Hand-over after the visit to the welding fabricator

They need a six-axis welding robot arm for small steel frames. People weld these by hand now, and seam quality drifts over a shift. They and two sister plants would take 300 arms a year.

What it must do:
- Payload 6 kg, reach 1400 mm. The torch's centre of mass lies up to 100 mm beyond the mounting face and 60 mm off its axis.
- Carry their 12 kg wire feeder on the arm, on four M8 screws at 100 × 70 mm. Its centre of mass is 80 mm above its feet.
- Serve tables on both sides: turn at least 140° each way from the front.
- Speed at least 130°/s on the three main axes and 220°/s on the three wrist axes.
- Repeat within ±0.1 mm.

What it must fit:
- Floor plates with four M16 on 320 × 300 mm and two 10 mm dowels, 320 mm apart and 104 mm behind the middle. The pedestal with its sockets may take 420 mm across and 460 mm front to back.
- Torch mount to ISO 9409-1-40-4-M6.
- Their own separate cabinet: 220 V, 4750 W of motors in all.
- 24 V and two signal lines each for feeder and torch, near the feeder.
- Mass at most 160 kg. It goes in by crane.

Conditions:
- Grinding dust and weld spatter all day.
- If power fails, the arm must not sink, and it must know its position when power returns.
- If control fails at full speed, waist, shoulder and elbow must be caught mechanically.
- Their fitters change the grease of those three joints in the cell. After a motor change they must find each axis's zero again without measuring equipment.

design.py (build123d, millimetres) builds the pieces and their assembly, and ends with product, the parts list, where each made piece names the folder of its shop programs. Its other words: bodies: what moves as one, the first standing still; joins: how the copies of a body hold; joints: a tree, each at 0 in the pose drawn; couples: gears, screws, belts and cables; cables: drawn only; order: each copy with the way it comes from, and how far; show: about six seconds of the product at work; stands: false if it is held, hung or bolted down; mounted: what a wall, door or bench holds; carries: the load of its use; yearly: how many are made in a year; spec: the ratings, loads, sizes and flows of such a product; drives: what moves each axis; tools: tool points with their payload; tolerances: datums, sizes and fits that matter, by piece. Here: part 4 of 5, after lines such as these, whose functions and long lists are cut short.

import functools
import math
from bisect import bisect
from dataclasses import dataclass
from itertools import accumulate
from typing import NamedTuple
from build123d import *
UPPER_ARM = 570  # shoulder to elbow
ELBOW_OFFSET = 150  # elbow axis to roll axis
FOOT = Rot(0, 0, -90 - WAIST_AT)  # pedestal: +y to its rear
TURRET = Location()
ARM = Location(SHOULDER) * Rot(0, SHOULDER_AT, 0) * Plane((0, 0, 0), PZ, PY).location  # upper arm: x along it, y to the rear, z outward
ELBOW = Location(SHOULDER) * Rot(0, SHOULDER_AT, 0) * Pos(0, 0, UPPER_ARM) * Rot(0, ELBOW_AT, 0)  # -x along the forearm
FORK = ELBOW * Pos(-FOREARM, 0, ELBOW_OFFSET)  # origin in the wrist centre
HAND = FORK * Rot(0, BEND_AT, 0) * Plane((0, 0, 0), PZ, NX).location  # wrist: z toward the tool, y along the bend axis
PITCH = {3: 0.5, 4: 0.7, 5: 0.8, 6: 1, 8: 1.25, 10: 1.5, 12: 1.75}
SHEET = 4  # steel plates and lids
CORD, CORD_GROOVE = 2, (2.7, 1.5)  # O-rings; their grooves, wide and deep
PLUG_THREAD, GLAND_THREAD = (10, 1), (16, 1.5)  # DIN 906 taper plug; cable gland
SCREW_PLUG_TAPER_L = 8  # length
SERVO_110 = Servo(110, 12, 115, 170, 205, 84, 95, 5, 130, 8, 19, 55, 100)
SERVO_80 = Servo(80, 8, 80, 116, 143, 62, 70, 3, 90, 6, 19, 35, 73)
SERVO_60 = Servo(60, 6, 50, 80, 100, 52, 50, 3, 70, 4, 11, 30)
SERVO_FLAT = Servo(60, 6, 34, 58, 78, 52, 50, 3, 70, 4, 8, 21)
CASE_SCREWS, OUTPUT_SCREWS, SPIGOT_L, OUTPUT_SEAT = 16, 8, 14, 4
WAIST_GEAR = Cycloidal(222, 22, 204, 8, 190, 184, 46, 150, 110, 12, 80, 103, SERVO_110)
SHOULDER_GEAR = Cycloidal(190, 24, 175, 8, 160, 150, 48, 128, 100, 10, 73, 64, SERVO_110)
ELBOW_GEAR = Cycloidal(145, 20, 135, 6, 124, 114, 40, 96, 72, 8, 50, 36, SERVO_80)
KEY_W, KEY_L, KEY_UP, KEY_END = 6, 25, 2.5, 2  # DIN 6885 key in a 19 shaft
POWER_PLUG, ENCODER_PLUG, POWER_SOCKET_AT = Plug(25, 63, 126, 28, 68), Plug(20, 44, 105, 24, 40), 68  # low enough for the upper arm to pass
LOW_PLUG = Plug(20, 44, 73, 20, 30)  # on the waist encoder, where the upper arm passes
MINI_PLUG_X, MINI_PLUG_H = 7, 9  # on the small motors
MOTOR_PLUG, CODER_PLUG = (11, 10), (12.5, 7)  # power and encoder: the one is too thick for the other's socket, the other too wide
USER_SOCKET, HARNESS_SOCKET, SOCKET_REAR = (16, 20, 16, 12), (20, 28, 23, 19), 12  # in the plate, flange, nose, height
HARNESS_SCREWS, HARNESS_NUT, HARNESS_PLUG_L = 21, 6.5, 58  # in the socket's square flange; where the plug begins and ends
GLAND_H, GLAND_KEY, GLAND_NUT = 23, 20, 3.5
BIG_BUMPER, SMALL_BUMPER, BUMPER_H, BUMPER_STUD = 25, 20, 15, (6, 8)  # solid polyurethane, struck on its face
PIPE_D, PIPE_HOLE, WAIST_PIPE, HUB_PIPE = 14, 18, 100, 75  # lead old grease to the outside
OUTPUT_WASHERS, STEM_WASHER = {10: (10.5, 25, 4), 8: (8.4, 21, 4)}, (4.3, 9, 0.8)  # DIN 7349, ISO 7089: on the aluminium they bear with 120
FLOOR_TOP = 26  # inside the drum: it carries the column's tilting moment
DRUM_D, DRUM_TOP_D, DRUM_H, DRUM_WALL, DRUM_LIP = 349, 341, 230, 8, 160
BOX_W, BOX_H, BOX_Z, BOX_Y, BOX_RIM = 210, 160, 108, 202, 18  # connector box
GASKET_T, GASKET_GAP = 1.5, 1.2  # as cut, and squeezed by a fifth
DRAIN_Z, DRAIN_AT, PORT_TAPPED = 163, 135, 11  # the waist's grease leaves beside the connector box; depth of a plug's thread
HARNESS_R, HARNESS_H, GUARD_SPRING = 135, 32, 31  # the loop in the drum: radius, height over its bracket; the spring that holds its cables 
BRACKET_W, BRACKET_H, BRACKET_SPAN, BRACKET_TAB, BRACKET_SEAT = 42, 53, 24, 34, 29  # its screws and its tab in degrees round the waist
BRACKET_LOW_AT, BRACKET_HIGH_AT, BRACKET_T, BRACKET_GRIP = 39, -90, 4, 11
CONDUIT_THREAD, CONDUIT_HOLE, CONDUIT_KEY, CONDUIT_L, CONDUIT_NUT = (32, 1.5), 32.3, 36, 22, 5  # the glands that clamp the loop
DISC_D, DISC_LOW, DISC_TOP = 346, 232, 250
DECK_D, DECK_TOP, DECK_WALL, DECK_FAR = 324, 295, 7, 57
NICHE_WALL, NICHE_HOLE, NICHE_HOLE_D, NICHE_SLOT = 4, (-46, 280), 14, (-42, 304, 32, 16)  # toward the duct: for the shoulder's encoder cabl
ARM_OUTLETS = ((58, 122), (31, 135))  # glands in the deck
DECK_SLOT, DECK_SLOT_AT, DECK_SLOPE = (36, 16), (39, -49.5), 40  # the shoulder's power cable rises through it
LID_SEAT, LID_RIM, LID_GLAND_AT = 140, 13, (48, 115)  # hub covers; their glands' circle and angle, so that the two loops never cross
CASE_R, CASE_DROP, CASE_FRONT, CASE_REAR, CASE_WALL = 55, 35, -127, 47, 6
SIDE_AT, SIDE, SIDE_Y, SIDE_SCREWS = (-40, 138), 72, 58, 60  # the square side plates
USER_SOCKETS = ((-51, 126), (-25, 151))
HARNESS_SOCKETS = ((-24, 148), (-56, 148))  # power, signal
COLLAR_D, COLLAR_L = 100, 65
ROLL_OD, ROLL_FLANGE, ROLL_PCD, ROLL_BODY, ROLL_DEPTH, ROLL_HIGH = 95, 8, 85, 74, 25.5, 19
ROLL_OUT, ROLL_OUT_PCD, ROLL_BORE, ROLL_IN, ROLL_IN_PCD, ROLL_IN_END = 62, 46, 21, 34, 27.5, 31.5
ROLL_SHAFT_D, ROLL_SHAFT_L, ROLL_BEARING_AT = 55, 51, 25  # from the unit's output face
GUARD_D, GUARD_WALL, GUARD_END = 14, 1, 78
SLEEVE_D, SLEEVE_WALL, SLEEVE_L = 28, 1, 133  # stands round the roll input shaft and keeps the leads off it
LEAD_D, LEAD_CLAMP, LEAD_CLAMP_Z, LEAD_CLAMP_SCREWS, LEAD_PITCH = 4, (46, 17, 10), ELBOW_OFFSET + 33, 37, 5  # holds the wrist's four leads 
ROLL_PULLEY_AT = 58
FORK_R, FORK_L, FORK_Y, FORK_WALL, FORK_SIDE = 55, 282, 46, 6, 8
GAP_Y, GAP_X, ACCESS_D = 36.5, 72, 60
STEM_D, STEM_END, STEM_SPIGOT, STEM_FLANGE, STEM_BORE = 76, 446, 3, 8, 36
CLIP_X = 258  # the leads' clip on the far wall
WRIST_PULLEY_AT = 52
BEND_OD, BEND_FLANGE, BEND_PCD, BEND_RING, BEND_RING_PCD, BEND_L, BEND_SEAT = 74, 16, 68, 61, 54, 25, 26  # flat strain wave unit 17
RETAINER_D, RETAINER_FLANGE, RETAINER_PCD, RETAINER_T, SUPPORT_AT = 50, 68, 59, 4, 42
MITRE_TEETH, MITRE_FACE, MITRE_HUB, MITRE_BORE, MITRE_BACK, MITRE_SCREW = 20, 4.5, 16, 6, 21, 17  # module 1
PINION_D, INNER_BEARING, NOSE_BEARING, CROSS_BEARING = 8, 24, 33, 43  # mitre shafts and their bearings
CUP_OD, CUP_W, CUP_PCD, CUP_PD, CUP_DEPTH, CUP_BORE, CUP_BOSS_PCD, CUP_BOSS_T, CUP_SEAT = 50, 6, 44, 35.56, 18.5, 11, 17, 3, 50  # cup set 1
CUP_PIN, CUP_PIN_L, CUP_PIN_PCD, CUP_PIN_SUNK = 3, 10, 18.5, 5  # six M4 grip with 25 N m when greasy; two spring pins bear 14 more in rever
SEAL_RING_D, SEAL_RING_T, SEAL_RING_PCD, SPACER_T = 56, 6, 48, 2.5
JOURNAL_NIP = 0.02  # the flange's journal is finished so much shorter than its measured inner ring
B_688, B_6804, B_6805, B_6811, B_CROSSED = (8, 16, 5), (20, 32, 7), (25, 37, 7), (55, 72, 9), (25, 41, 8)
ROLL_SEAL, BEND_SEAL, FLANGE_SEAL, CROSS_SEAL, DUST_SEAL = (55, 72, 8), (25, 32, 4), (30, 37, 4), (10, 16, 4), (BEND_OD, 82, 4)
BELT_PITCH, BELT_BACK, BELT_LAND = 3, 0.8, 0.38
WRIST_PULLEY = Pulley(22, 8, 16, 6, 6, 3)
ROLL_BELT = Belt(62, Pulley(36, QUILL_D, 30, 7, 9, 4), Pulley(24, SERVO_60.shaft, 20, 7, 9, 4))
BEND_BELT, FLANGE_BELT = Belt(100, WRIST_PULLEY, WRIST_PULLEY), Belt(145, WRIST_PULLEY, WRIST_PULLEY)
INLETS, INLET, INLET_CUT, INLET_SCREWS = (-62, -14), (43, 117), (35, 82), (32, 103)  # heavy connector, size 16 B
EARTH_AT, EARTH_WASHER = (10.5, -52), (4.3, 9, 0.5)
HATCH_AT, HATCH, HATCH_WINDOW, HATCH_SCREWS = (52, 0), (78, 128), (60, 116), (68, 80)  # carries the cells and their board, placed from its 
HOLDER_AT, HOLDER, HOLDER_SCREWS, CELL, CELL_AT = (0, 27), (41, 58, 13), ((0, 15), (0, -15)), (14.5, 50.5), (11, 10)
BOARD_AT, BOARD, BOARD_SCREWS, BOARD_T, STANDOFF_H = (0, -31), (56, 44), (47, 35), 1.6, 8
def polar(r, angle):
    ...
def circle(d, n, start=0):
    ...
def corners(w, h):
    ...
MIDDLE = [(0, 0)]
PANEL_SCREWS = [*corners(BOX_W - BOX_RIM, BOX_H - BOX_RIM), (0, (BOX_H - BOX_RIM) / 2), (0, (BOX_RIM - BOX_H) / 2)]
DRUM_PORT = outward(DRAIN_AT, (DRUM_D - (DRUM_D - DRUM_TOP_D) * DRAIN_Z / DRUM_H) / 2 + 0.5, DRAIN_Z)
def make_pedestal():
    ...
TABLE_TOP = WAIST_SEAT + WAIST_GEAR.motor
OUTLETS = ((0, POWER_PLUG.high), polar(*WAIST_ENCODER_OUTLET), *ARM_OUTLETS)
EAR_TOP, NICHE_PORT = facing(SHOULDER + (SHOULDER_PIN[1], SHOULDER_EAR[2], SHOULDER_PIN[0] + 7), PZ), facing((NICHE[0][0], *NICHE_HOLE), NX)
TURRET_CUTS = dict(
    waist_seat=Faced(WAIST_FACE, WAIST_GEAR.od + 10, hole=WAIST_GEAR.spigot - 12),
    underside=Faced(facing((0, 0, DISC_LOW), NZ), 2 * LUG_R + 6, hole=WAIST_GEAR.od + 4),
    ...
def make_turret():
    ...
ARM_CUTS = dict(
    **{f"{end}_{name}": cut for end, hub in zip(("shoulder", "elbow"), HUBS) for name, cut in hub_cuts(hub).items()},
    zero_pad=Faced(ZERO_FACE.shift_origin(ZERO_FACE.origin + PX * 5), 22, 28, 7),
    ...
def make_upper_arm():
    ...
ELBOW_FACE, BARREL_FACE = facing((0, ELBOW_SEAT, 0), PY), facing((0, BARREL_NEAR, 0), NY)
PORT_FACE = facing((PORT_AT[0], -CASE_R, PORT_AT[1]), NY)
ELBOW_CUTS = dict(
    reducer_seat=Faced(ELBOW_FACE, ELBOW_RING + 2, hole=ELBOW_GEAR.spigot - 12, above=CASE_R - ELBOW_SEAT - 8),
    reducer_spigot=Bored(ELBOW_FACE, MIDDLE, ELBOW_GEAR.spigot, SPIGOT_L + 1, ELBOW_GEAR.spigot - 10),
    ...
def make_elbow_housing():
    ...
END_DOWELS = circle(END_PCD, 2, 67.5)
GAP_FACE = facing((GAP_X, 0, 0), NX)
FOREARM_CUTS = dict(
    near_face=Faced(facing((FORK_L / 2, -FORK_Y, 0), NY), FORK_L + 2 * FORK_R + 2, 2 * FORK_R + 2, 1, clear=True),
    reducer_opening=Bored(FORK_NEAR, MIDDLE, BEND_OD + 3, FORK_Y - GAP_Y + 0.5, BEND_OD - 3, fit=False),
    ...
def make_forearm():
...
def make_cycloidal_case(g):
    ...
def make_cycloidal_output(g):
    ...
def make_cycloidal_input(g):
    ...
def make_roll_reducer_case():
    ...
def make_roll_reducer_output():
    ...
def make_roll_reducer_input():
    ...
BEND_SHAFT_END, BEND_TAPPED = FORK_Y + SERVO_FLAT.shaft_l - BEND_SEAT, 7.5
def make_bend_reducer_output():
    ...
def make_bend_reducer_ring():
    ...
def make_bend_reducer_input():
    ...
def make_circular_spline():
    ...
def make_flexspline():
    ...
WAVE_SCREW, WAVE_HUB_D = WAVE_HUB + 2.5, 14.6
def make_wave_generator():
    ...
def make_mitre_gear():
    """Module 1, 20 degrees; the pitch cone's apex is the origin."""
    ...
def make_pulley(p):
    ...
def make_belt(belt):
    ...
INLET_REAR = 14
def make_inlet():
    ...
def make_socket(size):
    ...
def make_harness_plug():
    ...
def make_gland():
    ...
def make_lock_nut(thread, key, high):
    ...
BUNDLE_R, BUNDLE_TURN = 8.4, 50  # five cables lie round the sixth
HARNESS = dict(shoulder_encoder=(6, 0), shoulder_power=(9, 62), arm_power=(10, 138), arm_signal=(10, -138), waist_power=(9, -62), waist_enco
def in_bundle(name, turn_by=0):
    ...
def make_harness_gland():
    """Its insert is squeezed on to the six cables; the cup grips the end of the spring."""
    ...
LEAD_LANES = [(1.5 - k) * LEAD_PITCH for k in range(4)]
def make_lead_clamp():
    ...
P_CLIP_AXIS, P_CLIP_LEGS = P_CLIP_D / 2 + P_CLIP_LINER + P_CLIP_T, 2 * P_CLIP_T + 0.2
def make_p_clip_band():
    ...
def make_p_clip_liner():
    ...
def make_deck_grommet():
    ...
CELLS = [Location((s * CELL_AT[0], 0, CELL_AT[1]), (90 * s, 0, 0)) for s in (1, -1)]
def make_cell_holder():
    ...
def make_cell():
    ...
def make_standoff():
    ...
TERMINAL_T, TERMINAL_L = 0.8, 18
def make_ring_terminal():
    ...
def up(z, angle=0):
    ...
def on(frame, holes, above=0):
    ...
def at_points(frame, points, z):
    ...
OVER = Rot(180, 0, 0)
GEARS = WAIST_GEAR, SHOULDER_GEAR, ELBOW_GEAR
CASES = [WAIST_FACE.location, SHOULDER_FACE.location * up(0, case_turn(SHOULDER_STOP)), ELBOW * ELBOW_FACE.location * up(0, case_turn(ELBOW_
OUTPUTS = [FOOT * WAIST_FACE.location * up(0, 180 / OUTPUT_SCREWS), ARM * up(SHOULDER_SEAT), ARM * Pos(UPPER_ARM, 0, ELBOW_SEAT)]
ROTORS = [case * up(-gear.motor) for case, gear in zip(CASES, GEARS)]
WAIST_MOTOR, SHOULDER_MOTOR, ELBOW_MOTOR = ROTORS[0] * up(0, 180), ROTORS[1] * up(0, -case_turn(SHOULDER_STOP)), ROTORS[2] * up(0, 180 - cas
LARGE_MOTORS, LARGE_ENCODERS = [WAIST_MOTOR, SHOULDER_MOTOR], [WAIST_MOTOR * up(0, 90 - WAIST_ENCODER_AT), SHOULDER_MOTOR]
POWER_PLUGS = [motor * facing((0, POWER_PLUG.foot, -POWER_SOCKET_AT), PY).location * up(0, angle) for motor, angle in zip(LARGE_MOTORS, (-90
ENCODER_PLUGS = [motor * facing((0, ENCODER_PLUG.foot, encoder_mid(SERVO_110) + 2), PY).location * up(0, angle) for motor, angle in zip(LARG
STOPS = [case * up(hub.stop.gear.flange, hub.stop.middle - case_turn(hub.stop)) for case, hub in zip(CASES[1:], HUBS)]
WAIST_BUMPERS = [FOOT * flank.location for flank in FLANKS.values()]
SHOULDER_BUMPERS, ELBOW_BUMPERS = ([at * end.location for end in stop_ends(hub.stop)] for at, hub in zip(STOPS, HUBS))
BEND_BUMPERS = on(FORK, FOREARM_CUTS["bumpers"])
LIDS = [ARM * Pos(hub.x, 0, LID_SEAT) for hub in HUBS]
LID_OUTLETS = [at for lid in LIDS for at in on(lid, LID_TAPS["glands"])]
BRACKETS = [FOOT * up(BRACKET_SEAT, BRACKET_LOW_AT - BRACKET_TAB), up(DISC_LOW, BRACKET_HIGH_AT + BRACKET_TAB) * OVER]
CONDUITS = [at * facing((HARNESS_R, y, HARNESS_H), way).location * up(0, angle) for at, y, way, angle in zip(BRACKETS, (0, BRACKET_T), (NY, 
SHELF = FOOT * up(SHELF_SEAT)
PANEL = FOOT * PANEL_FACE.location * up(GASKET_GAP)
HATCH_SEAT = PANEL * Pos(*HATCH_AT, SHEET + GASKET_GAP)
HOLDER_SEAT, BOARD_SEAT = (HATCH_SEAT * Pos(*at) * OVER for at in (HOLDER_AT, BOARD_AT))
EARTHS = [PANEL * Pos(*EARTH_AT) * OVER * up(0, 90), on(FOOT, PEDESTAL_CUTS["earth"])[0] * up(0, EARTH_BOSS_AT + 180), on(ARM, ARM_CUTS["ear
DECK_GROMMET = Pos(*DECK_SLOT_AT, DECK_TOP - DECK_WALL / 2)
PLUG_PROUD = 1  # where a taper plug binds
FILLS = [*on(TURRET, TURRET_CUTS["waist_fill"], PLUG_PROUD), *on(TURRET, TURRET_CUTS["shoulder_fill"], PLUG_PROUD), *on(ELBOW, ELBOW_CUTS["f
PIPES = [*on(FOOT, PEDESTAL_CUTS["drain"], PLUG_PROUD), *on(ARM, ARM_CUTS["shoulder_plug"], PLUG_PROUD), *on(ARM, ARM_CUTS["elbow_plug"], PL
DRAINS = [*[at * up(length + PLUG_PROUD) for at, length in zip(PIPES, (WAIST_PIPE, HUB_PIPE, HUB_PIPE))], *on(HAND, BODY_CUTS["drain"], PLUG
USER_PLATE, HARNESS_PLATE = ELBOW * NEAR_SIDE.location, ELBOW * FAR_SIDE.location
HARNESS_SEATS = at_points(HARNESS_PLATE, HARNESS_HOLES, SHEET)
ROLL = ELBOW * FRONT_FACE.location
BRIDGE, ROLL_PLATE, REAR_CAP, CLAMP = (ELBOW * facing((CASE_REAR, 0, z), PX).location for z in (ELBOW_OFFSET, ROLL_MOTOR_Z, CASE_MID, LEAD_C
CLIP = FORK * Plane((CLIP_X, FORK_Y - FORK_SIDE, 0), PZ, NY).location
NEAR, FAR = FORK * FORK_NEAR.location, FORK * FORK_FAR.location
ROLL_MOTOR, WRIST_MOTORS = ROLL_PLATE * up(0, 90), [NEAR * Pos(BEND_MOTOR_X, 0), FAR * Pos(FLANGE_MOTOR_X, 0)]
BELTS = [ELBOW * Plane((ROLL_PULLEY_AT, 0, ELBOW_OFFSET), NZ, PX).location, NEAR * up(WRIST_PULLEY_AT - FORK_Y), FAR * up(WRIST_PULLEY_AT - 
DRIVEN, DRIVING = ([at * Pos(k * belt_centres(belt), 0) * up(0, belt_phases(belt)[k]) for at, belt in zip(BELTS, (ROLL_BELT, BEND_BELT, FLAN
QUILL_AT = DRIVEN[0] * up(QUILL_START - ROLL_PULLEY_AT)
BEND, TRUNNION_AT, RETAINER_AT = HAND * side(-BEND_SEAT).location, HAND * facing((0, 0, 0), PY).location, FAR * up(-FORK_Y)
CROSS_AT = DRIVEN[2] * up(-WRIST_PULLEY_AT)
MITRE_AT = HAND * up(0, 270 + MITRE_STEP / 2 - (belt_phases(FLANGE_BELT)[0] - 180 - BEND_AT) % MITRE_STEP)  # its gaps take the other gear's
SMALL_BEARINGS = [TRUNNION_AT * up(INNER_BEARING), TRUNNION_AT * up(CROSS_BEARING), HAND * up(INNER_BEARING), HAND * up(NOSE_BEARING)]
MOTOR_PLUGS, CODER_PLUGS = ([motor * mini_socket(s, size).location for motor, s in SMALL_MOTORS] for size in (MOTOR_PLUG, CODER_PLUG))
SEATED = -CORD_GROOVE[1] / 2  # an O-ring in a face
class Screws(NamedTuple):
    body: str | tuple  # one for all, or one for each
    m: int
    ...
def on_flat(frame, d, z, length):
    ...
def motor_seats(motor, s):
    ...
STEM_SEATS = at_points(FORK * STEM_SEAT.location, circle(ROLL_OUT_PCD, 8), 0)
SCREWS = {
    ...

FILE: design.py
    "Bend motor screw": Screws("forearm", 4, 10, motor_seats(WRIST_MOTORS[0], SERVO_FLAT)),
    "Flange motor screw": Screws("forearm", 4, 10, motor_seats(WRIST_MOTORS[1], SERVO_FLAT)),
    "Bend plate screw": Screws("forearm", 4, 12, on(FORK, FOREARM_CUTS["bend_plate_screws"], SHEET)),
    "Flange plate screw": Screws("forearm", 4, 12, on(FORK, FOREARM_CUTS["flange_plate_screws"], SHEET)),
    "Wrist pulley screw": Screws(("bend input", "cross shaft", "bend rotor", "flange rotor"), 3, 4, [on_flat(at, WRIST_PULLEY.bore, WRIST_PULLEY.hub_l / 2, 4) for at in DRIVEN[1:] + DRIVING[1:]], "ISO4026"),
    "End plate screw": Screws("forearm", 4, 25, on(NEAR, END_CUTS["fork_screws"]), painted=True),
    "Bend ring screw": Screws("forearm", 3, 25, on(NEAR, END_CUTS["reducer_screws"]), painted=True),
    "Near cover screw": Screws("forearm", 4, 25, on(NEAR, NEAR_COVER_CUTS["screws"]), painted=True),
    "Far cover screw": Screws("forearm", 4, 25, on(FAR, FAR_COVER_CUTS["screws"]), painted=True),
    "Retainer screw": Screws("forearm", 4, 12, on(RETAINER_AT, RETAINER.cuts["screws"])),
    "Bend output screw": Screws("wrist", 3, 25, on(HAND, BODY_CUTS["reducer_screws"], BEND_FLANGE)),
    "Trunnion screw": Screws("wrist", 3, 10, on(TRUNNION_AT, TRUNNION.cuts["screws"])),
    "Mitre gear screw": Screws(("cross shaft", "mitre shaft"), 3, 5, [on_flat(at, MITRE_BORE, MITRE_SCREW, 5) for at in (CROSS_AT, MITRE_AT)], "ISO4026"),
    "Wave generator screw": Screws("mitre shaft", 3, 4, [on_flat(MITRE_AT, MITRE_BORE, WAVE_SCREW, 4)], "ISO4026"),
    "Nose screw": Screws("wrist", 3, 45, on(HAND, NOSE.cuts["screws"])),
    "Spline screw": Screws("wrist", 3, 12, on(HAND, NOSE.cuts["spline_screws"], CUP_W)),
    "Seal ring screw": Screws("wrist", 3, 12, on(HAND, SEAL_RING.cuts["screws"]), "ISO10642"),
    "Flexspline screw": Screws("flange", 4, 12, on(HAND, TOOL_FLANGE.cuts["cup_screws"], JOURNAL_NIP + SPACER_T + CUP_BOSS_T)),
    "Connector plate screw": Screws("pedestal", 5, 12, at_points(PANEL, PANEL_SCREWS, SHEET)),
    "Inlet screw": Screws("pedestal", 4, 8, on(PANEL, PANEL_TAPS["inlets"], 4)),
    "Holder screw": Screws("pedestal", 3, 6, at_points(HOLDER_SEAT, HOLDER_SCREWS, 2)),
    "Board screw": Screws("pedestal", 3, 6, at_points(BOARD_SEAT, corners(*BOARD_SCREWS), STANDOFF_H + BOARD_T)),
    "Hatch screw": Screws("pedestal", 4, 10, at_points(HATCH_SEAT, corners(*HATCH_SCREWS), SHEET)),
    "Plate earth screw": Screws("pedestal", 4, 6, [EARTHS[0] * up(TERMINAL_T + EARTH_WASHER[2])]),
    "Pedestal earth screw": Screws("pedestal", 4, 8, [EARTHS[1] * up(TERMINAL_T + EARTH_WASHER[2])]),
    "Arm earth screw": Screws("upper arm", 4, 8, [EARTHS[2] * up(TERMINAL_T + EARTH_WASHER[2])]),
}


def screws(name):
    s = SCREWS[name]
    return [seat * make_screw(s.standard, s.m, s.length) for seat in s.seats]



def spot(frame, *point):
    return (frame * Pos(*point)).position


def way(frame, *direction):
    return spot(frame, *(direction or (0, 0, 1))) - frame.position


def listed(vector):
    return [round(v, 3) for v in vector]


def run(body, frame, *points):
    """Corners of a cable on one body; a fourth number is that corner's radius."""
    return [(body, spot(frame, *p[:3]), p[3] if len(p) > 3 else 0) for p in points]


def cable(d, corners_, finish="black rubber"):
    """Rounds each corner, with 3.3 diameters' radius unless it has its own."""
    through = [(corners_[0][0], corners_[0][1], (corners_[1][1] - corners_[0][1]).normalized())]
    for (_, before, _), (body, corner, radius), (_, after, _) in zip(corners_, corners_[1:], corners_[2:]):
        a, b = (corner - before).normalized(), (after - corner).normalized()
        half = math.radians(a.get_angle(b)) / 2
        leg = min(max((radius or 3.3 * d) * math.tan(half), 1), (corner - through[-1][1]).length, (after - corner).length)
        arc = [(corner - a * leg, a), (corner + b * leg, b)]
        if half > 0.45:
            arc.insert(1, (corner + (b - a).normalized() * leg * math.tan(half / 2), (a + b).normalized()))
        for point, heading in arc:
            if (point - through[-1][1]).length > 1.5:
                through.append((body, point, heading))
    if len(through) > 1 and (corners_[-1][1] - through[-1][1]).length < 1.5:
        through.pop()
    through.append((corners_[-1][0], corners_[-1][1], (corners_[-1][1] - corners_[-2][1]).normalized()))
    return {"d": d, "finish": finish, "through": [[body, listed(point), listed(heading)] for body, point, heading in through]}


ARC_STEP, LOOP_AT = 30, 130  # round the drum; where the loop turns back, from the lower bracket: 15 to 180 as the waist turns
DUCT_Z = 252  # behind the upper bracket the cables rise into the duct, out of the loop's way
INLET_END = -INLET_REAR
LOW_TAB, HIGH_TAB = FOOT.orientation.Z + BRACKET_LOW_AT - BRACKET_TAB, BRACKET_HIGH_AT + BRACKET_TAB
INLET_PINS = dict(waist_power=(0, -16, 135), arm_power=(0, 8, 125), shoulder_power=(0, -32, 148), arm_signal=(1, 12, 143), waist_encoder=(1, 0, 125), shoulder_encoder=(1, -32, 140))  # which inlet, how high in it, and where it turns off
POWER_ORANGE, SIGNAL_GREEN, EARTH_GREEN = "#e8710a plastic", "#2f9e44 plastic", "#7fb82e plastic"


def round_drum(body, r, start, sense, heights):
    """Beside a gland the bends are tighter, so that the cable runs straight through it."""
    angles, tab = [start + sense * ARC_STEP * k for k in range(len(heights))], LOW_TAB if body == "pedestal" else HIGH_TAB
    return run(body, TURRET, *[(*polar(r / math.cos(math.radians(ARC_STEP / 2)), angle), z, r * (0.6 if abs(angle - tab) < ARC_STEP else 1)) for angle, z in zip(angles, heights)])


def rolling_loop(out=0, off=0):
    """Inside the guard spring, so far off its middle: clockwise along the floor, up in a loop that rolls as the waist turns, and back under the turret."""
    r, low, floor, high = HARNESS_R + out, BRACKET_SEAT + HARNESS_H - off, FLOOR_TOP + GUARD_SPRING / 2 + 0.5 - off, DISC_LOW - HARNESS_H + off
    bend, turn_ = (high - floor) / 2, []
    for k in range(6):
        down, ahead = polar(bend / math.cos(math.radians(ARC_STEP / 2)), ARC_STEP * (k + 0.5))
        turn_ += run("pedestal" if k < 3 else "turret", TURRET, (*polar(r + 1, LOW_TAB - LOOP_AT - math.degrees(ahead / HARNESS_R)), floor + bend - down, bend))
    return [*round_drum("pedestal", r, LOW_TAB - ARC_STEP / 2, -1, (low, (low + floor) / 2, floor, floor)), *turn_, *round_drum("turret", r, HIGH_TAB - 2.5 * ARC_STEP, 1, [high] * 3)]


def drum_loop(name):
    """From its inlet through both glands."""
    (out, off), (inlet, rise, turn_y) = in_bundle(name, BUNDLE_TURN), INLET_PINS[name]
    r, z = HARNESS_R + out, BOX_Z + rise
    return [*run("pedestal", FOOT, (INLETS[inlet], BOX_Y + GASKET_GAP + INLET_END, z), (INLETS[inlet], turn_y, z)), *round_drum("pedestal", r, LOW_TAB + 1.5 * ARC_STEP, -1, [BRACKET_SEAT + HARNESS_H - off] * 2),
            *rolling_loop(out, off), *round_drum("turret", r, HIGH_TAB + ARC_STEP / 2, 1, [DISC_LOW - HARNESS_H + off])]


def into_duct(name, outlet, drop, *angles):
    """On from the loop, up into the duct, and round it to under an outlet."""
    out, off = in_bundle(name, BUNDLE_TURN)
    r, top = HARNESS_R + 3 + out, DUCT_Z + off - drop
    return drum_loop(name) + run("turret", TURRET, (*polar(r, -8), DISC_LOW - HARNESS_H + off), *[(*polar(r, angle), top) for angle in angles], (*outlet, top))


def into_plug(plug, size, lead):
    return run("turret", plug, (size.reach + lead, 0, size.high - size.foot), (size.reach, 0, size.high - size.foot))


def earth_tail(body, terminal):
    return run(body, terminal, (-TERMINAL_L, 0, 2.5), (-TERMINAL_L - 10, 0, 2.5), (-TERMINAL_L - 10, 0, 27))


def turret_cables():
    ends = [run(body, at, (0, 0, CONDUIT_L / 2)) for body, at in zip(("pedestal", "turret"), CONDUITS)]
    yield cable(GUARD_SPRING, ends[0] + rolling_loop() + ends[1], "steel")  # the guard spring
    yield cable(HARNESS["waist_power"][0], into_duct("waist_power", OUTLETS[0], 20, 22, 46, 70) + into_plug(POWER_PLUGS[0], POWER_PLUG, 0)[1:])
    yield cable(HARNESS["waist_encoder"][0], into_duct("waist_encoder", OUTLETS[1], -14, 22) + run("turret", TURRET, (*OUTLETS[1], TABLE_TOP + 20, 40)) + into_plug(ENCODER_PLUGS[0], LOW_PLUG, 65))
    below, above = ((x, 0, -x * math.tan(math.radians(DECK_SLOPE))) for x in (25.5, -12.5))
    yield cable(HARNESS["shoulder_power"][0], drum_loop("shoulder_power") + run("turret", TURRET, (131, -28, 208), (126, -36, 270)) + run("turret", DECK_GROMMET, below, above) + run("turret", TURRET, (-78, -45, 303)) + into_plug(POWER_PLUGS[1], POWER_PLUG, 10))
    yield cable(HARNESS["shoulder_encoder"][0], drum_loop("shoulder_encoder") + run("turret", TURRET, (136, -48, 206), (132, -52, 258), (60, -52, 258), (-30, -52, 258), (-62, *NICHE_HOLE), (-103, *NICHE_HOLE), (-103, -100, 275, 40), (-52, -185, 275, 30), (-70, -232, 292, 30)) + into_plug(ENCODER_PLUGS[1], ENCODER_PLUG, 16))


def arm_cables():
    """Each hangs in a free loop at both joints, the one inside the other."""
    gland, inside = LID_SEAT + SHEET + GLAND_H, LID_SEAT - 32
    for name, outlet, (x, y), socket, (shoulder, elbow), rise, bends in zip(("arm_power", "arm_signal"), ARM_OUTLETS, LID_GLANDS, HARNESS_SOCKETS, ((306, 342), (324, 324)), (70, 56), ((22,), (22, 50))):
        to_hub = [*into_duct(name, outlet, 0, *bends), *run("turret", TURRET, (*outlet, DECK_TOP + rise), (outlet[0] - 70, shoulder, DECK_TOP + rise, 100)), *run("upper arm", ARM, (x, y, shoulder, 80), (x, y, gland))]
        yield cable(HARNESS[name][0], [
            *to_hub, *run("upper arm", ARM, (x, y, inside), (70, y, inside, 200), (300, y / 2 - 27, inside, 200), (UPPER_ARM - 90, y / 2 - 10, inside, 200), (UPPER_ARM + x, y, inside), (UPPER_ARM + x, y, gland), (UPPER_ARM + x, y, elbow, 60)),
            *run("elbow", ELBOW, (socket[0], elbow, socket[1], 60), (socket[0], SIDE_Y + SHEET + HARNESS_PLUG_L, socket[1]))])
        if name == "arm_power":  # its earth core branches off inside the hub
            core = [(body, corner, radius or 3.3 * HARNESS[name][0]) for body, corner, radius in to_hub]
            yield cable(3, core + run("upper arm", ARM, (x, y, inside + 12)) + earth_tail("upper arm", EARTHS[2])[::-1], EARTH_GREEN)


LEAD_STARTS = dict(  # for each its two leads: the pins' angle in the socket, and a point over the sleeve
    elbow=((180, 8, 2, 175), (345, -37, 29, 162)), roll=((285, -42, -2, 174), (150, -57, 10, 186)), user=((210, -73, 7, 170), (255, -24, -3, 189)),
    bend=((120, -23, 29, 175), (30, -29, 28, 187)), flange=((60, -9, 11, 180), (105, -45, 0, 197)))


def elbow_leads():
    rear, across = SIDE_Y + SHEET - SOCKET_REAR, -39

    def start(name, k):
        angle, *over = LEAD_STARTS[name][k]
        (x, z), = moved([polar(6, angle)], HARNESS_SOCKETS[k or name == "user"])
        return run("elbow", ELBOW, (x, rear, z), (x, rear - 14, z), over)

    def end(body, plug, lead):
        return run(body, plug, (0, 0, MINI_PLUG_H + lead), (0, 0, MINI_PLUG_H))

    for k, (plugs, finish) in enumerate(((MOTOR_PLUGS, POWER_ORANGE), (CODER_PLUGS, SIGNAL_GREEN))):
        duct, (ux, uz) = 11 - 6 * k, USER_SOCKETS[k]
        yield cable(LEAD_D + 1 - k, start("elbow", k) + run("elbow", ELBOW, (duct, across, 169 + 5 * k), (duct, across, 47)) + end("elbow", plugs[0], 15), finish)
        yield cable(LEAD_D, start("roll", k) + run("elbow", ELBOW, (-33 - 10 * k, across - 1, 168), *[(-31, across - 1, 124)] * (not k)) + end("elbow", plugs[1], 13), finish)
        yield cable(LEAD_D, start("user", k) + run("elbow", ELBOW, (ux, 15 - rear, 172 + 6 * k), (ux, 15 - rear, uz), (ux, -rear, uz)))
        for motor, (name, flank) in enumerate((("bend", 1), ("flange", -1))):
            y, z, lane = flank * 2.1, flank * (2.1 - 4.2 * k), LEAD_LANES[2 * motor + k]
            turn_x, clip = GUARD_END + 12 - z, FORK_Y - FORK_SIDE - P_CLIP_AXIS + y
            yield cable(LEAD_D, [*start(name, k), *run("elbow", ELBOW, (CASE_REAR - 25, lane, LEAD_CLAMP_Z), (turn_x, lane, LEAD_CLAMP_Z), (turn_x, y, ELBOW_OFFSET + z), (CASE_REAR, y, ELBOW_OFFSET + z)),
                                 *run("forearm", FORK, (STEM_END, y, z), (FORK_L + 70, y, z, 60), (CLIP_X + 24, clip, z, 40), (CLIP_X - 15, clip, z), (CLIP_X - 36 - 5 * k, flank * 18, flank * (45 - 5 * k))), *end("forearm", plugs[2 + motor], 18 - 5 * k)], finish)


BOARD_PLUGS = dict(cell_1=(-10, -15), cell_2=(10, -15), output=(-19, 5))  # on the battery board
PLUG_H = 6


def panel_leads():
    top, slack = STANDOFF_H + BOARD_T + PLUG_H, ((30, 25, -42), (12, 25, -42), (12, -35, -42))  # the hatch comes 100 out
    for s, (x, y) in zip((-1, 1), BOARD_PLUGS.values()):
        yield cable(1.3, run("pedestal", HOLDER_SEAT, (s * CELL_AT[0], HOLDER[1] / 2, 7), (s * CELL_AT[0], HOLDER[1] / 2 + 4.5, 7), (s * CELL_AT[0], HOLDER[1] / 2 + 4.5, top + 12)) + run("pedestal", BOARD_SEAT, (x, y, top + 12), (x, y, top)), "red plastic")
    yield cable(2.5, run("pedestal", BOARD_SEAT, (*BOARD_PLUGS["output"], top), (*BOARD_PLUGS["output"], top + 32)) + run("pedestal", PANEL, *slack, (INLETS[1], -35, -42), (INLETS[1], -35, INLET_END)), "red plastic")
    for earth, ways in zip(EARTHS[:2], (((INLETS[0], -20, -27),), ((INLETS[0] - 15, 36, -34), (INLETS[0] - 15, -10, -34), (INLETS[0], -32, -34)))):
        yield cable(3, earth_tail("pedestal", earth) + run("pedestal", PANEL, *ways, (*ways[-1][:2], INLET_END)), EARTH_GREEN)


# ---------------------------------------------------------------- assembly

def copies(places, piece):
    return [at * piece for at in places]


if __name__ == "__main__":
    assembly = Compound(children=[
        FOOT * make_pedestal(),  # Pedestal-1
        TURRET * make_turret(),  # Turret-1
        ARM * make_upper_arm(),  # Upper arm-1
        ELBOW * make_elbow_housing(),  # Elbow housing-1
        FORK * make_forearm(),  # Forearm-1
        NEAR * make_near_cover(),  # Near cover-1
        FAR * make_far_cover(),  # Far cover-1
        NEAR * make_wrist_end_plate(),  # Wrist end plate-1
        ELBOW * BARREL_FACE.location * make_elbow_cap(),  # Elbow cap-1
        REAR_CAP * make_rear_cap(),  # Rear cap-1
        PANEL * make_connector_plate(),  # Connector plate-1
        PANEL * up(-(GASKET_T + GASKET_GAP) / 2) * make_plate_gasket(),  # Plate gasket-1
        HATCH_SEAT * make_battery_hatch(),  # Battery hatch-1
        HATCH_SEAT * up(-(GASKET_T + GASKET_GAP) / 2) * make_hatch_gasket(),  # Hatch gasket-1
        BOARD_SEAT * up(STANDOFF_H) * make_battery_board(),  # Battery board-1
        *copies(BRACKETS, make_harness_bracket()),  # Harness bracket
        SHELF * make_harness_shelf(),  # Harness shelf-1
        LIDS[0] * make_shoulder_lid(),  # Shoulder lid-1
        LIDS[1] * make_elbow_lid(),  # Elbow lid-1
        STOPS[0] * make_shoulder_stop(),  # Shoulder stop-1
        STOPS[1] * make_elbow_stop(),  # Elbow stop-1
        USER_PLATE * make_user_plate(),  # User plate-1
        HARNESS_PLATE * make_harness_plate(),  # Harness plate-1
        ROLL * make_collar(),  # Collar-1
        ROLL * up(ROLL_HIGH) * make_roll_shaft(),  # Roll shaft-1
        ROLL * up(ROLL_HIGH + ROLL_SHAFT_L - GUARD_L) * make_guard_tube(),  # Guard tube-1
        QUILL_AT * make_roll_input_shaft(),  # Roll input shaft-1
        BRIDGE * up(-SLEEVE_L) * make_shaft_sleeve(),  # Shaft sleeve-1
        BRIDGE * make_bearing_bridge(),  # Bearing bridge-1
        ROLL_PLATE * make_roll_motor_plate(),  # Roll motor plate-1
        *copies(WRIST_MOTORS, make_wrist_motor_plate()),  # Wrist motor plate
        RETAINER_AT * make_bearing_retainer(),  # Bearing retainer-1
        HAND * make_wrist_body(),  # Wrist body-1
        TRUNNION_AT * make_trunnion(),  # Trunnion-1
        CROSS_AT * make_cross_shaft(),  # Cross shaft-1
        MITRE_AT * make_mitre_shaft(),  # Mitre shaft-1
        HAND * make_wrist_nose(),  # Wrist nose-1
        HAND * make_seal_ring(),  # Seal ring-1
        HAND * up(CUP_END) * make_flexspline_spacer(),  # Flexspline spacer-1
        HAND * make_tool_flange(),  # Tool flange-1

        *copies(LARGE_MOTORS, make_servo_stator(SERVO_110)),  # Large servo stator
        *copies(ROTORS[:2], make_servo_rotor(SERVO_110)),  # Large servo rotor
        *copies(LARGE_MOTORS, make_servo_brake(SERVO_110)),  # Large servo brake
        *copies(LARGE_ENCODERS, make_servo_encoder(SERVO_110)),  # Large servo encoder
        ELBOW_MOTOR * make_servo_stator(SERVO_80),  # Elbow servo stator-1
        ROTORS[2] * make_servo_rotor(SERVO_80),  # Elbow servo rotor-1
        ELBOW_MOTOR * make_servo_brake(SERVO_80),  # Elbow servo brake-1
        ELBOW_MOTOR * make_servo_encoder(SERVO_80),  # Elbow servo encoder-1
        ROLL_MOTOR * make_servo_stator(SERVO_60),  # Roll servo stator-1
        DRIVING[0] * up(CASE_REAR - ROLL_PULLEY_AT) * make_servo_rotor(SERVO_60),  # Roll servo rotor-1
        ROLL_MOTOR * make_servo_brake(SERVO_60),  # Roll servo brake-1
        ROLL_MOTOR * make_servo_encoder(SERVO_60),  # Roll servo encoder-1
        *copies(WRIST_MOTORS, make_servo_stator(SERVO_FLAT)),  # Wrist servo stator
        *copies([at * up(FORK_Y - WRIST_PULLEY_AT) for at in DRIVING[1:]], make_servo_rotor(SERVO_FLAT)),  # Wrist servo rotor
        *copies(WRIST_MOTORS, make_servo_brake(SERVO_FLAT)),  # Wrist servo brake
        *copies(WRIST_MOTORS, make_servo_encoder(SERVO_FLAT)),  # Wrist servo encoder
        *copies([at * up(key_at(g.servo)) for at, g in zip(ROTORS, GEARS)], make_key()),  # Shaft key
        CASES[0] * make_cycloidal_case(WAIST_GEAR),  # Waist reducer case-1

        OUTPUTS[0] * make_cycloidal_output(WAIST_GEAR),  # Waist reducer output-1
        CASES[0] * make_cycloidal_input(WAIST_GEAR),  # Waist input gear-1
        CASES[1] * make_cycloidal_case(SHOULDER_GEAR),  # Shoulder reducer case-1
        OUTPUTS[1] * make_cycloidal_output(SHOULDER_GEAR),  # Shoulder reducer output-1
        CASES[1] * make_cycloidal_input(SHOULDER_GEAR),  # Shoulder input gear-1
        CASES[2] * make_cycloidal_case(ELBOW_GEAR),  # Elbow reducer case-1
        OUTPUTS[2] * make_cycloidal_output(ELBOW_GEAR),  # Elbow reducer output-1
        CASES[2] * make_cycloidal_input(ELBOW_GEAR),  # Elbow input gear-1
        ROLL * make_roll_reducer_case(),  # Roll reducer case-1
        ROLL * make_roll_reducer_output(),  # Roll reducer output-1
        QUILL_AT * up(-ROLL_IN_END) * OVER * make_roll_reducer_input(),  # Roll reducer input-1
        NEAR * up(BEND_SEAT - FORK_Y) * make_bend_reducer_ring(),  # Bend reducer ring-1
        BEND * make_bend_reducer_output(),  # Bend reducer output-1
        DRIVEN[1] * up(BEND_SEAT - WRIST_PULLEY_AT) * make_bend_reducer_input(),  # Bend reducer input-1
        HAND * up(CUP_SEAT) * make_circular_spline(),  # Circular spline-1
        HAND * up(CUP_SEAT) * make_flexspline(),  # Flexspline-1
        MITRE_AT * make_wave_generator(),  # Wave generator-1
        *copies([CROSS_AT, MITRE_AT], make_mitre_gear()),  # Mitre gear
        BELTS[0] * make_belt(ROLL_BELT),  # Roll belt-1
        BELTS[1] * make_belt(BEND_BELT),  # Bend belt-1
        BELTS[2] * make_belt(FLANGE_BELT),  # Flange belt-1
        DRIVEN[0] * make_pulley(ROLL_BELT.driven),  # Roll pulley-1
        DRIVING[0] * make_pulley(ROLL_BELT.motor),  # Roll motor pulley-1
        *copies(DRIVEN[1:] + DRIVING[1:], make_pulley(WRIST_PULLEY)),  # Wrist pulley

        ROLL * up(ROLL_BEARING) * make_inner_ring(B_6811),  # Collar bearing inner ring-1
        ROLL * up(ROLL_BEARING) * make_outer_ring(B_6811),  # Collar bearing outer ring-1
        QUILL_AT * up(QUILL_BEARING) * make_inner_ring(B_6804),  # Bridge bearing inner ring-1
        QUILL_AT * up(QUILL_BEARING) * make_outer_ring(B_6804),  # Bridge bearing outer ring-1
        RETAINER_AT * up(SUPPORT_AT) * make_inner_ring(B_6805),  # Support bearing inner ring-1
        RETAINER_AT * up(SUPPORT_AT) * make_outer_ring(B_6805),  # Support bearing outer ring-1
        *copies(SMALL_BEARINGS, make_inner_ring(B_688)),  # Shaft bearing inner ring
        *copies(SMALL_BEARINGS, make_outer_ring(B_688)),  # Shaft bearing outer ring
        HAND * up(CROSSED_AT) * make_inner_ring(B_CROSSED),  # Flange bearing inner ring-1
        HAND * up(CROSSED_AT) * make_outer_ring(B_CROSSED),  # Flange bearing outer ring-1
        *copies([TRUNNION_AT * up(CROSS_CLIP), HAND * up(NOSE_CLIP)], make_circlip()),  # Circlip
        ROLL * up(COLLAR_L - 1) * OVER * make_lip_seal(ROLL_SEAL),  # Roll seal-1
        RETAINER_AT * up(SUPPORT_AT - BEND_SEAL[2] - 0.5) * make_lip_seal(BEND_SEAL),  # Bend seal-1
        HAND * up(SEAL_RING_TOP) * OVER * make_lip_seal(FLANGE_SEAL),  # Flange seal-1
        TRUNNION_AT * up(CROSS_BEARING - 1) * OVER * make_lip_seal(CROSS_SEAL),  # Cross shaft seal-1
        NEAR * up(BEND_SEAT + BEND_FLANGE - FORK_Y) * OVER * make_lip_seal(DUST_SEAL),  # Dust seal-1
        CASES[0] * up(-SPIGOT_L / 2) * make_o_ring(case_seal(WAIST_GEAR)),  # Waist case O-ring-1
        CASES[1] * up(-SPIGOT_L / 2) * make_o_ring(case_seal(SHOULDER_GEAR)),  # Shoulder case O-ring-1
        CASES[2] * up(-SPIGOT_L / 2) * make_o_ring(case_seal(ELBOW_GEAR)),  # Elbow case O-ring-1
        OUTPUTS[0] * up(WAIST_GEAR.high + SEATED) * make_o_ring(WAIST_GEAR.seal),  # Waist output O-ring-1
        OUTPUTS[1] * up(SHOULDER_GEAR.high + SEATED) * make_o_ring(SHOULDER_GEAR.seal),  # Shoulder output O-ring-1
        OUTPUTS[2] * up(ELBOW_GEAR.high + SEATED) * make_o_ring(ELBOW_GEAR.seal),  # Elbow output O-ring-1
        *copies([at * up(SEATED) for at in LARGE_MOTORS], make_o_ring(SERVO_110.seal)),  # Large servo O-ring
        ELBOW_MOTOR * up(SEATED) * make_o_ring(SERVO_80.seal),  # Elbow servo O-ring-1
        PIPES[0] * make_drain_pipe(WAIST_PIPE),  # Waist drain pipe-1
        *copies(PIPES[1:], make_drain_pipe(HUB_PIPE)),  # Hub drain pipe
        FOOT * DRUM_PORT.location * make_grommet(DRUM_WALL + 1),  # Drum grommet-1
        *copies([lid * up(SHEET) for lid in LIDS], make_grommet(SHEET)),  # Lid grommet
        *copies(DRAINS, make_screw_plug_taper_plug()),  # Drain plug
        *copies(FILLS, make_screw_plug_taper_plug()),  # Fill plug
        ELBOW * PORT_FACE.location * up(PLUG_PROUD) * make_screw_plug_taper_plug(),  # Port plug-1
        *copies(WAIST_BUMPERS + SHOULDER_BUMPERS, make_bumper(BIG_BUMPER)),  # Large bumper
        *copies(ELBOW_BUMPERS, make_bumper(SMALL_BUMPER)),  # Small bumper
        *copies(BEND_BUMPERS, make_domed_bumper(SMALL_BUMPER)),  # Bend bumper
        FORK * GAP_FACE.location * make_blanking_plug(),  # Blanking plug-1
        *copies(at_points(NEAR, END_DOWELS, -8), make_dowel()),  # End plate dowel
        *copies(on(ELBOW, ELBOW_CUTS["bridge_dowels"], -8), make_dowel()),  # Bridge dowel
        *copies(on(HAND, TOOL_FLANGE.cuts["cup_pins"], -CUP_PIN_SUNK), make_flexspline_pin()),  # Flexspline pin
        *copies(on(ARM, ARM_CUTS["shoulder_screws"]), tube(*OUTPUT_WASHERS[10])),  # Shoulder output washer
        *copies(on(ARM, ARM_CUTS["elbow_screws"]), tube(*OUTPUT_WASHERS[8])),  # Elbow output washer
        *copies(STEM_SEATS, tube(*STEM_WASHER)),  # Stem washer

        *copies(at_points(PANEL, [(x, 0) for x in INLETS], SHEET), make_inlet()),  # Inlet
        HOLDER_SEAT * make_cell_holder(),  # Cell holder-1
        *copies([HOLDER_SEAT * at for at in CELLS], make_cell()),  # Backup cell
        *copies(at_points(BOARD_SEAT, corners(*BOARD_SCREWS), 0), make_standoff()),  # Standoff
        *copies(EARTHS, make_ring_terminal()),  # Earth terminal
        *copies([at * up(TERMINAL_T) for at in EARTHS], tube(*EARTH_WASHER)),  # Earth washer
        DECK_GROMMET * make_deck_grommet(),  # Deck grommet-1
        NICHE_PORT.location * make_grommet(NICHE_WALL, NICHE_HOLE_D, HARNESS["shoulder_encoder"][0]),  # Pocket grommet-1
        *copies(CONDUITS, make_harness_gland()),  # Harness gland
        *copies([at * up(-BRACKET_T - CONDUIT_NUT) for at in CONDUITS], make_lock_nut(CONDUIT_THREAD[0], CONDUIT_KEY, CONDUIT_NUT)),  # Harness gland nut
        *copies(on(TURRET, TURRET_CUTS["gland_holes"]) + LID_OUTLETS, make_gland()),  # Cable gland
        *copies([at * up(-SHEET - GLAND_NUT) for at in LID_OUTLETS], make_lock_nut(GLAND_THREAD[0], GLAND_KEY, GLAND_NUT)),  # Gland nut
        CLAMP * make_lead_clamp(),  # Lead clamp-1
        BRIDGE * up(GUARD_END - CASE_REAR) * make_guard_bush(),  # Guard bush-1
        CLIP * make_p_clip_band(),  # P-clip band-1
        CLIP * make_p_clip_liner(),  # P-clip liner-1
        *copies(POWER_PLUGS, make_angle_plug(POWER_PLUG)),  # Power plug
        ENCODER_PLUGS[0] * make_angle_plug(LOW_PLUG),  # Waist encoder plug-1
        ENCODER_PLUGS[1] * make_angle_plug(ENCODER_PLUG),  # Shoulder encoder plug-1
        *copies(MOTOR_PLUGS, make_mini_plug(MOTOR_PLUG)),  # Motor plug
        *copies(CODER_PLUGS, make_mini_plug(CODER_PLUG)),  # Encoder plug
        *copies(on(USER_PLATE, USER_TAPS["sockets"]), make_socket(USER_SOCKET)),  # User socket
        *copies(HARNESS_SEATS, make_socket(HARNESS_SOCKET)),  # Harness socket
        *copies(HARNESS_SEATS, make_harness_plug()),  # Harness plug

        *screws("Waist case screw"),  # Waist case screw
        *screws("Waist output screw"),  # Waist output screw
        *screws("Waist motor screw"),  # Waist motor screw
        *screws("Shelf screw"),  # Shelf screw
        *screws("Input gear screw"),  # Input gear screw
        *screws("Lower bracket screw"),  # Lower bracket screw
        *screws("Upper bracket screw"),  # Upper bracket screw
        *screws("Shoulder case screw"),  # Shoulder case screw
        *screws("Shoulder stop screw"),  # Shoulder stop screw
        *screws("Shoulder motor screw"),  # Shoulder motor screw
        *screws("Shoulder output screw"),  # Shoulder output screw
        *screws("Lid screw"),  # Lid screw
        *screws("Elbow output screw"),  # Elbow output screw
        *screws("Elbow case screw"),  # Elbow case screw
        *screws("Elbow stop screw"),  # Elbow stop screw
        *screws("Elbow motor screw"),  # Elbow motor screw
        *screws("Elbow cap screw"),  # Elbow cap screw
        *screws("Rear cap screw"),  # Rear cap screw
        *screws("User plate screw"),  # User plate screw
        *screws("Harness plate screw"),  # Harness plate screw
        *screws("Harness socket screw"),  # Harness socket screw
        *screws("Lead clamp screw"),  # Lead clamp screw
        *screws("Collar screw"),  # Collar screw
        *screws("Roll input screw"),  # Roll input screw
        *screws("Bridge screw"),  # Bridge screw
        *screws("Roll motor screw"),  # Roll motor screw
        *screws("Roll plate screw"),  # Roll plate screw
        *screws("Roll pulley screw"),  # Roll pulley screw
        *screws("Stem screw"),  # Stem screw
        *screws("Clip screw"),  # Clip screw
        *screws("Bend motor screw"),  # Bend motor screw
        *screws("Flange motor screw"),  # Flange motor screw
        *screws("Bend plate screw"),  # Bend plate screw
        *screws("Flange plate screw"),  # Flange plate screw
        *screws("Wrist pulley screw"),  # Wrist pulley screw
        *screws("End plate screw"),  # End plate screw
        *screws("Bend ring screw"),  # Bend ring screw
        *screws("Near cover screw"),  # Near cover screw
        *screws("Far cover screw"),  # Far cover screw
        *screws("Retainer screw"),  # Retainer screw
        *screws("Bend output screw"),  # Bend output screw
        *screws("Trunnion screw"),  # Trunnion screw
        *screws("Mitre gear screw"),  # Mitre gear screw
        *screws("Wave generator screw"),  # Wave generator screw
        *screws("Nose screw"),  # Nose screw
        *screws("Spline screw"),  # Spline screw
        *screws("Seal ring screw"),  # Seal ring screw
        *screws("Flexspline screw"),  # Flexspline screw
        *screws("Connector plate screw"),  # Connector plate screw
        *screws("Inlet screw"),  # Inlet screw
        *screws("Holder screw"),  # Holder screw
        *screws("Board screw"),  # Board screw
        *screws("Hatch screw"),  # Hatch screw
        *screws("Plate earth screw"),  # Plate earth screw
        *screws("Pedestal earth screw"),  # Pedestal earth screw
        *screws("Arm earth screw"),  # Arm earth screw
    ])


# ---------------------------------------------------------------- product

YELLOW, BLACK = "#f5b80f paint", "black paint"
IRON, CAST_AL, AL, PLATE, C45, STAINLESS, PLASTIC = "ductile iron", "aluminium A356", "aluminium 6061-T6", "mild steel S235", "steel C45", "stainless steel 304", "PC-ABS V0"
ACETAL = "acetal (POM)"
MADE = {  # the upper arm is treated to T6
    "Pedestal": (IRON, YELLOW), "Turret": (IRON, YELLOW), "Upper arm": (CAST_AL, YELLOW), "Elbow housing": (CAST_AL, YELLOW), "Forearm": (CAST_AL, YELLOW),
    "Near cover": (CAST_AL, YELLOW), "Far cover": (CAST_AL, YELLOW), "Wrist end plate": (AL, YELLOW), "Elbow cap": (PLASTIC, "black plastic"), "Rear cap": (PLASTIC, "black plastic"),
    "Connector plate": (PLATE, YELLOW), "Plate gasket": ("rubber NBR", "black rubber"), "Battery board": ("FR4", "green"), "Harness bracket": (PLATE, "zinc steel"),
    "Shoulder lid": (PLATE, YELLOW), "Elbow lid": (PLATE, YELLOW), "Shoulder stop": (PLATE, YELLOW), "User plate": (PLATE, YELLOW), "Harness plate": (PLATE, YELLOW),
    "Collar": (AL, YELLOW), "Roll shaft": (C45, "steel"), "Guard tube": (STAINLESS, "stainless steel"), "Roll input shaft": (C45, "steel"), "Bearing bridge": (AL, "aluminium"),
    "Roll motor plate": (PLATE, "zinc steel"), "Wrist motor plate": (PLATE, "zinc steel"), "Bearing retainer": (AL, "aluminium"), "Wrist body": (AL, YELLOW), "Trunnion": (C45, "steel"),
    "Cross shaft": (C45, "steel"), "Mitre shaft": (C45, "steel"), "Wrist nose": (AL, YELLOW), "Seal ring": (C45, "blackened steel"), "Flexspline spacer": (STAINLESS, "stainless steel"),
    "Tool flange": (C45, "blackened steel"), "Battery hatch": (PLATE, YELLOW), "Hatch gasket": ("rubber NBR", "black rubber"),
    "Elbow stop": (PLATE, YELLOW), "Harness shelf": (ACETAL, "white plastic"), "Shaft sleeve": (AL, "aluminium"),
}


def thread(male, d, pitch, start, end):
    return {"male": male, "d": d, "pitch": pitch, "from": list(start), "to": list(end)}


def tapped(points, m, z, depth):
    return [thread(False, m, PITCH[m], (x, y, z), (x, y, z - depth)) for x, y in points]


def cross_thread(m, z, bore, hub):
    return [thread(False, m, PITCH[m], (hub / 2, 0, z), (bore / 2, 0, z))]


def bought(name, material, finish, grams, threads=(), **more):
    return {"bought": name, "material": material, "finish": finish, "grams": grams, **({"threads": list(threads)} if threads else {}), **more}


def servo(name, sold_as, s, grams):
    threads = dict(stator=[], rotor=tapped(MIDDLE, 6, s.shaft_l, 18) if s.seal else [], brake=[], encoder=[])
    if s is SERVO_110:
        for part, plug, z in (("stator", POWER_PLUG, -POWER_SOCKET_AT), ("encoder", ENCODER_PLUG, encoder_mid(s) + 2)):
            threads[part] = [thread(True, plug.thread, 1.5, (0, plug.foot + 12, z), (0, plug.foot, z))]
    return {f"{name} {part}": bought(sold_as, "steel", "steel" if part == "rotor" else BLACK, g, threads[part]) for part, g in zip(threads, grams)}


def cycloidal(name, sold_as, g, grams):
    return {f"{name} reducer case": bought(sold_as, "steel", "dark grey paint", grams[0]), f"{name} input gear": bought(sold_as, "steel", "steel", grams[2]),
            f"{name} reducer output": bought(sold_as, "steel", "steel", grams[1], tapped(circle(g.output_pcd, OUTPUT_SCREWS), g.output_m, g.high, 20)),
            f"{name} case O-ring": o_ring(case_seal(g)), f"{name} output O-ring": o_ring(g.seal)}


def o_ring(bore):
    return {"bought": f"ORING {bore:g}x{CORD}", "material": "rubber NBR"}


def bearing(name, sold_as, grams=None):
    return {f"{name} {ring} ring": bought(sold_as, "steel", "steel", round(grams * share)) if grams else {"bought": sold_as} for ring, share in (("inner", 0.3), ("outer", 0.7))}


def pulley(p, grams):
    return bought(f"timing pulley HTD 3M, {p.teeth} teeth, {p.belt} wide, bore {p.bore}", "aluminium", "aluminium", grams, cross_thread(p.m, p.hub_l / 2, p.bore, p.hub))


def belt(b):
    return bought(f"timing belt HTD {b.teeth * BELT_PITCH}-3M-{b.driven.belt}", "rubber CR", "black rubber", round(b.teeth * b.driven.belt / 130, 1))


def lip_seal(size, grams):
    return bought("shaft seal {} x {} x {}".format(*size), "rubber NBR", "black rubber", grams)


def drain_pipe(length, grams):
    return bought(f"grease line extension M10x1, male and female, {length} long", PLATE, "zinc steel", grams, [TAPER, thread(False, *PLUG_THREAD, (0, 0, length), (0, 0, length - PORT_TAPPED))])


def bumper(d, grams, kind="stop buffer"):
    m, stud = BUMPER_STUD
    return bought(f"{kind} {d} x {BUMPER_H}, solid polyurethane on a steel foot with stud M{m}", "steel", "black rubber", grams, [thread(True, m, PITCH[m], (0, 0, 0), (0, 0, -stud))])


def lock_nut(size, high, grams):
    return bought("lock nut M{} x {} for a cable gland".format(*size), "brass", "chrome", grams, [thread(False, *size, (0, 0, 0), (0, 0, high))])


def washer(m, grams):
    return bought("thick washer DIN 7349 M{}, {} x {} x {}, hardened".format(m, *OUTPUT_WASHERS[m]), "steel", "blackened steel", grams)


def angle_plug(name, p, grams):
    return bought(name, "zinc", "black plastic", grams, [thread(False, p.thread, 1.5, (0, 0, 1), (0, 0, 12))])


WAIST_RATIO, SHOULDER_RATIO, ELBOW_RATIO, ROLL_RATIO, BEND_RATIO, FLANGE_RATIO = 101, 121, 81, 50, 80, 50
SERVO = "AC servo motor {} frame, 220 V {} W, {} N m at 3000 rpm, {} rpm at most, with 24 V brake and absolute encoder"
SEALED_SERVO = SERVO + ", oil-sealed shaft"  # its flange closes the reducer's grease room
ROLL_UNIT = f"strain wave reducer unit, size 20, hollow shaft, {ROLL_RATIO}:1, with crossed roller bearing"
BEND_UNIT = f"strain wave reducer unit, size 17, flat, input shaft, {BEND_RATIO}:1, with crossed roller bearing"
CUP_SET = f"strain wave reducer cup set, size 14, high torque, {FLANGE_RATIO}:1"
TAPER = {**thread(True, *PLUG_THREAD, (0, 0, 0), (0, 0, -SCREW_PLUG_TAPER_L)), "taper": "1:16"}
GREASE_PLUG = bought("taper screw plug DIN906 M10x1, steel, hexagon socket 5", PLATE, "zinc steel", 3.9, [TAPER])
P_CLIP = "P-clip 9 mm, band 12 wide, rubber-lined steel, M5"
BOUGHT = {
    **servo("Large servo", SEALED_SERVO.format(110, 1800, 6, 3500), SERVO_110, (4300, 1600, 1200, 400)),
    **servo("Elbow servo", SEALED_SERVO.format(80, 750, 2.4, 5000), SERVO_80, (1700, 600, 800, 200)),
    **servo("Roll servo", SERVO.format(60, 200, 0.64, 5000), SERVO_60, (650, 200, 450, 100)),
    **servo("Wrist servo", SERVO.format(60, 100, 0.32, 5000), SERVO_FLAT, (400, 120, 350, 80)),
    **cycloidal("Waist", f"cycloidal reducer, size 80 E, {WAIST_RATIO}:1, with main bearings and input gear", WAIST_GEAR, (4700, 8070, 330)),
    **cycloidal("Shoulder", f"cycloidal reducer, size 40 E, {SHOULDER_RATIO}:1, with main bearings and input gear", SHOULDER_GEAR, (3450, 5600, 250)),
    **cycloidal("Elbow", f"cycloidal reducer, size 20 E, {ELBOW_RATIO}:1, with main bearings and input gear", ELBOW_GEAR, (1700, 2800, 200)),
    "Roll reducer case": bought(ROLL_UNIT, "steel", "steel", 940),
    "Roll reducer output": bought(ROLL_UNIT, "steel", "steel", 280, tapped(circle(ROLL_OUT_PCD, 8), 4, ROLL_HIGH, 8)),
    "Roll reducer input": bought(ROLL_UNIT, "steel", "steel", 120, tapped(circle(ROLL_IN_PCD, 6), 3, -ROLL_IN_END, -5.8)),
    "Bend reducer ring": bought(BEND_UNIT, "steel", "steel", 290, tapped(circle(BEND_RING_PCD, 16, 11.25), 3, BEND_L, BEND_TAPPED)),
    "Bend reducer output": bought(BEND_UNIT, "steel", "steel", 190),
    "Bend reducer input": bought(BEND_UNIT, "steel", "steel", 80),
    "Circular spline": bought(CUP_SET, "steel", "steel", 42),
    "Flexspline": bought(CUP_SET, "steel", "steel", 16),
    "Wave generator": bought(CUP_SET, "steel", "steel", 38, cross_thread(3, WAVE_SCREW, MITRE_BORE, WAVE_HUB_D)),
    "Mitre gear": bought(f"mitre gear, module 1, {MITRE_TEETH} teeth, bore {MITRE_BORE}, hardened", "steel", "blackened steel", 15, cross_thread(3, MITRE_SCREW, MITRE_BORE, MITRE_HUB)),
    "Roll belt": belt(ROLL_BELT), "Bend belt": belt(BEND_BELT), "Flange belt": belt(FLANGE_BELT),
    "Roll pulley": pulley(ROLL_BELT.driven, 26), "Roll motor pulley": pulley(ROLL_BELT.motor, 14), "Wrist pulley": pulley(WRIST_PULLEY, 9),
    "Shaft key": bought(f"parallel key DIN 6885 A {KEY_W} x {KEY_W} x {KEY_L}", "steel", "steel", 7),
    **bearing("Collar bearing", "deep groove ball bearing 6811, 55 x 72 x 9", 84), **bearing("Bridge bearing", "BEARING 6804"), **bearing("Support bearing", "deep groove ball bearing 6805, 25 x 37 x 7", 22),
    **bearing("Shaft bearing", "BEARING 688"), **bearing("Flange bearing", "crossed roller bearing 25 x 41 x 8", 50),
    "Circlip": bought("inverted bore circlip JV 16 x 1, lugs outward, groove 16.8 x 1.1", "spring steel", "blackened steel", 0.6, flexible=True),
    "Roll seal": lip_seal(ROLL_SEAL, 20), "Bend seal": lip_seal(BEND_SEAL, 2), "Flange seal": lip_seal(FLANGE_SEAL, 2), "Cross shaft seal": lip_seal(CROSS_SEAL, 0.8), "Dust seal": lip_seal(DUST_SEAL, 6),
    "Large servo O-ring": o_ring(SERVO_110.seal), "Elbow servo O-ring": o_ring(SERVO_80.seal),
    "Drain plug": GREASE_PLUG, "Fill plug": {**GREASE_PLUG, "finish": YELLOW}, "Port plug": {**GREASE_PLUG, "finish": YELLOW},
    "Waist drain pipe": drain_pipe(WAIST_PIPE, 97), "Hub drain pipe": drain_pipe(HUB_PIPE, 72),
    "Drum grommet": bought(f"grommet {PIPE_HOLE} x {PIPE_D}, for a wall of {DRUM_WALL + 1}", "rubber NBR", "black rubber", 2),
    "Lid grommet": bought(f"grommet {PIPE_HOLE} x {PIPE_D}, for a wall of {SHEET}", "rubber NBR", "black rubber", 1.5),
    "Large bumper": bumper(BIG_BUMPER, 17), "Small bumper": bumper(SMALL_BUMPER, 12), "Bend bumper": bumper(SMALL_BUMPER, 11, "domed stop buffer"),
    "Blanking plug": bought(f"blanking grommet {ACCESS_D}", "rubber NBR", "black rubber", 12),
    "End plate dowel": {"bought": "ISO2338 4x16"}, "Bridge dowel": {"bought": "ISO2338 4x16"},
    "Flexspline pin": bought(f"slotted spring pin ISO 8752 {CUP_PIN} x {CUP_PIN_L}, heavy duty, 6.32 kN", "spring steel", "oiled spring steel", 0.33, flexible=True),
    "Shoulder output washer": washer(10, 13), "Elbow output washer": washer(8, 9), "Stem washer": {"bought": "ISO7089 M4"},
    "Inlet": bought("heavy duty connector, size 16 B, bulkhead housing with coded 40 pole insert, 250 V 10 A", "aluminium", "grey paint", 190),
    "Cell holder": bought("battery holder for 2 AA cells, with a plug lead for each", "PP", "black plastic", 10),
    "Backup cell": bought("primary lithium cell ER14505, 3.6 V 2.4 Ah", "steel", "#7a3fa0 plastic", 18),
    "Standoff": bought("hexagon standoff M3 x 8, male and female", "brass", "brass", 1.6, [thread(True, 3, PITCH[3], (0, 0, 0), (0, 0, -SHEET)), *tapped(MIDDLE, 3, STANDOFF_H, 6)]),
    "Earth terminal": bought("crimp ring terminal M4, 1.5 to 2.5 mm2", "copper", "tin", 1),
    "Earth washer": {"bought": "DIN137 M4"},
    "Deck grommet": bought("oval cable grommet {} x {}".format(*DECK_SLOT), "rubber NBR", "black rubber", 6),
    "Pocket grommet": bought(f"grommet {NICHE_HOLE_D} x 6, for a wall of {NICHE_WALL}", "rubber NBR", "black rubber", 1.4),
    "Harness gland": bought(f"conduit cable gland M32 x 1.5, with clamping insert for 6 cables and cup for a guard spring of {GUARD_SPRING}", "PA6", "black plastic", 25, [thread(True, *CONDUIT_THREAD, (0, 0, 0), (0, 0, -BRACKET_T - CONDUIT_NUT - 2))]),
    "Harness gland nut": lock_nut(CONDUIT_THREAD, CONDUIT_NUT, 13), "Gland nut": lock_nut(GLAND_THREAD, GLAND_NUT, 4),
    "Lead clamp": bought(f"split cable entry frame with strain relief, for 4 cables of {LEAD_D}", "PA6", "black plastic", 8),
    "Guard bush": bought("cable bush with rounded mouth, for a bore of 12", "PA6", "white plastic", 0.4),
    "P-clip band": bought(P_CLIP, "zinc steel", "zinc steel", 5.2), "P-clip liner": bought(P_CLIP, "rubber", "black rubber", 1, flexible=True),
    "Cable gland": bought("cable gland M16 x 1.5, for 6 to 10", "PA6", "black plastic", 8, [thread(True, *GLAND_THREAD, (0, 0, 0), (0, 0, -8))]),
    "Power plug": angle_plug("servo power plug, angled, 6 poles, 250 V 25 A", POWER_PLUG, 110),
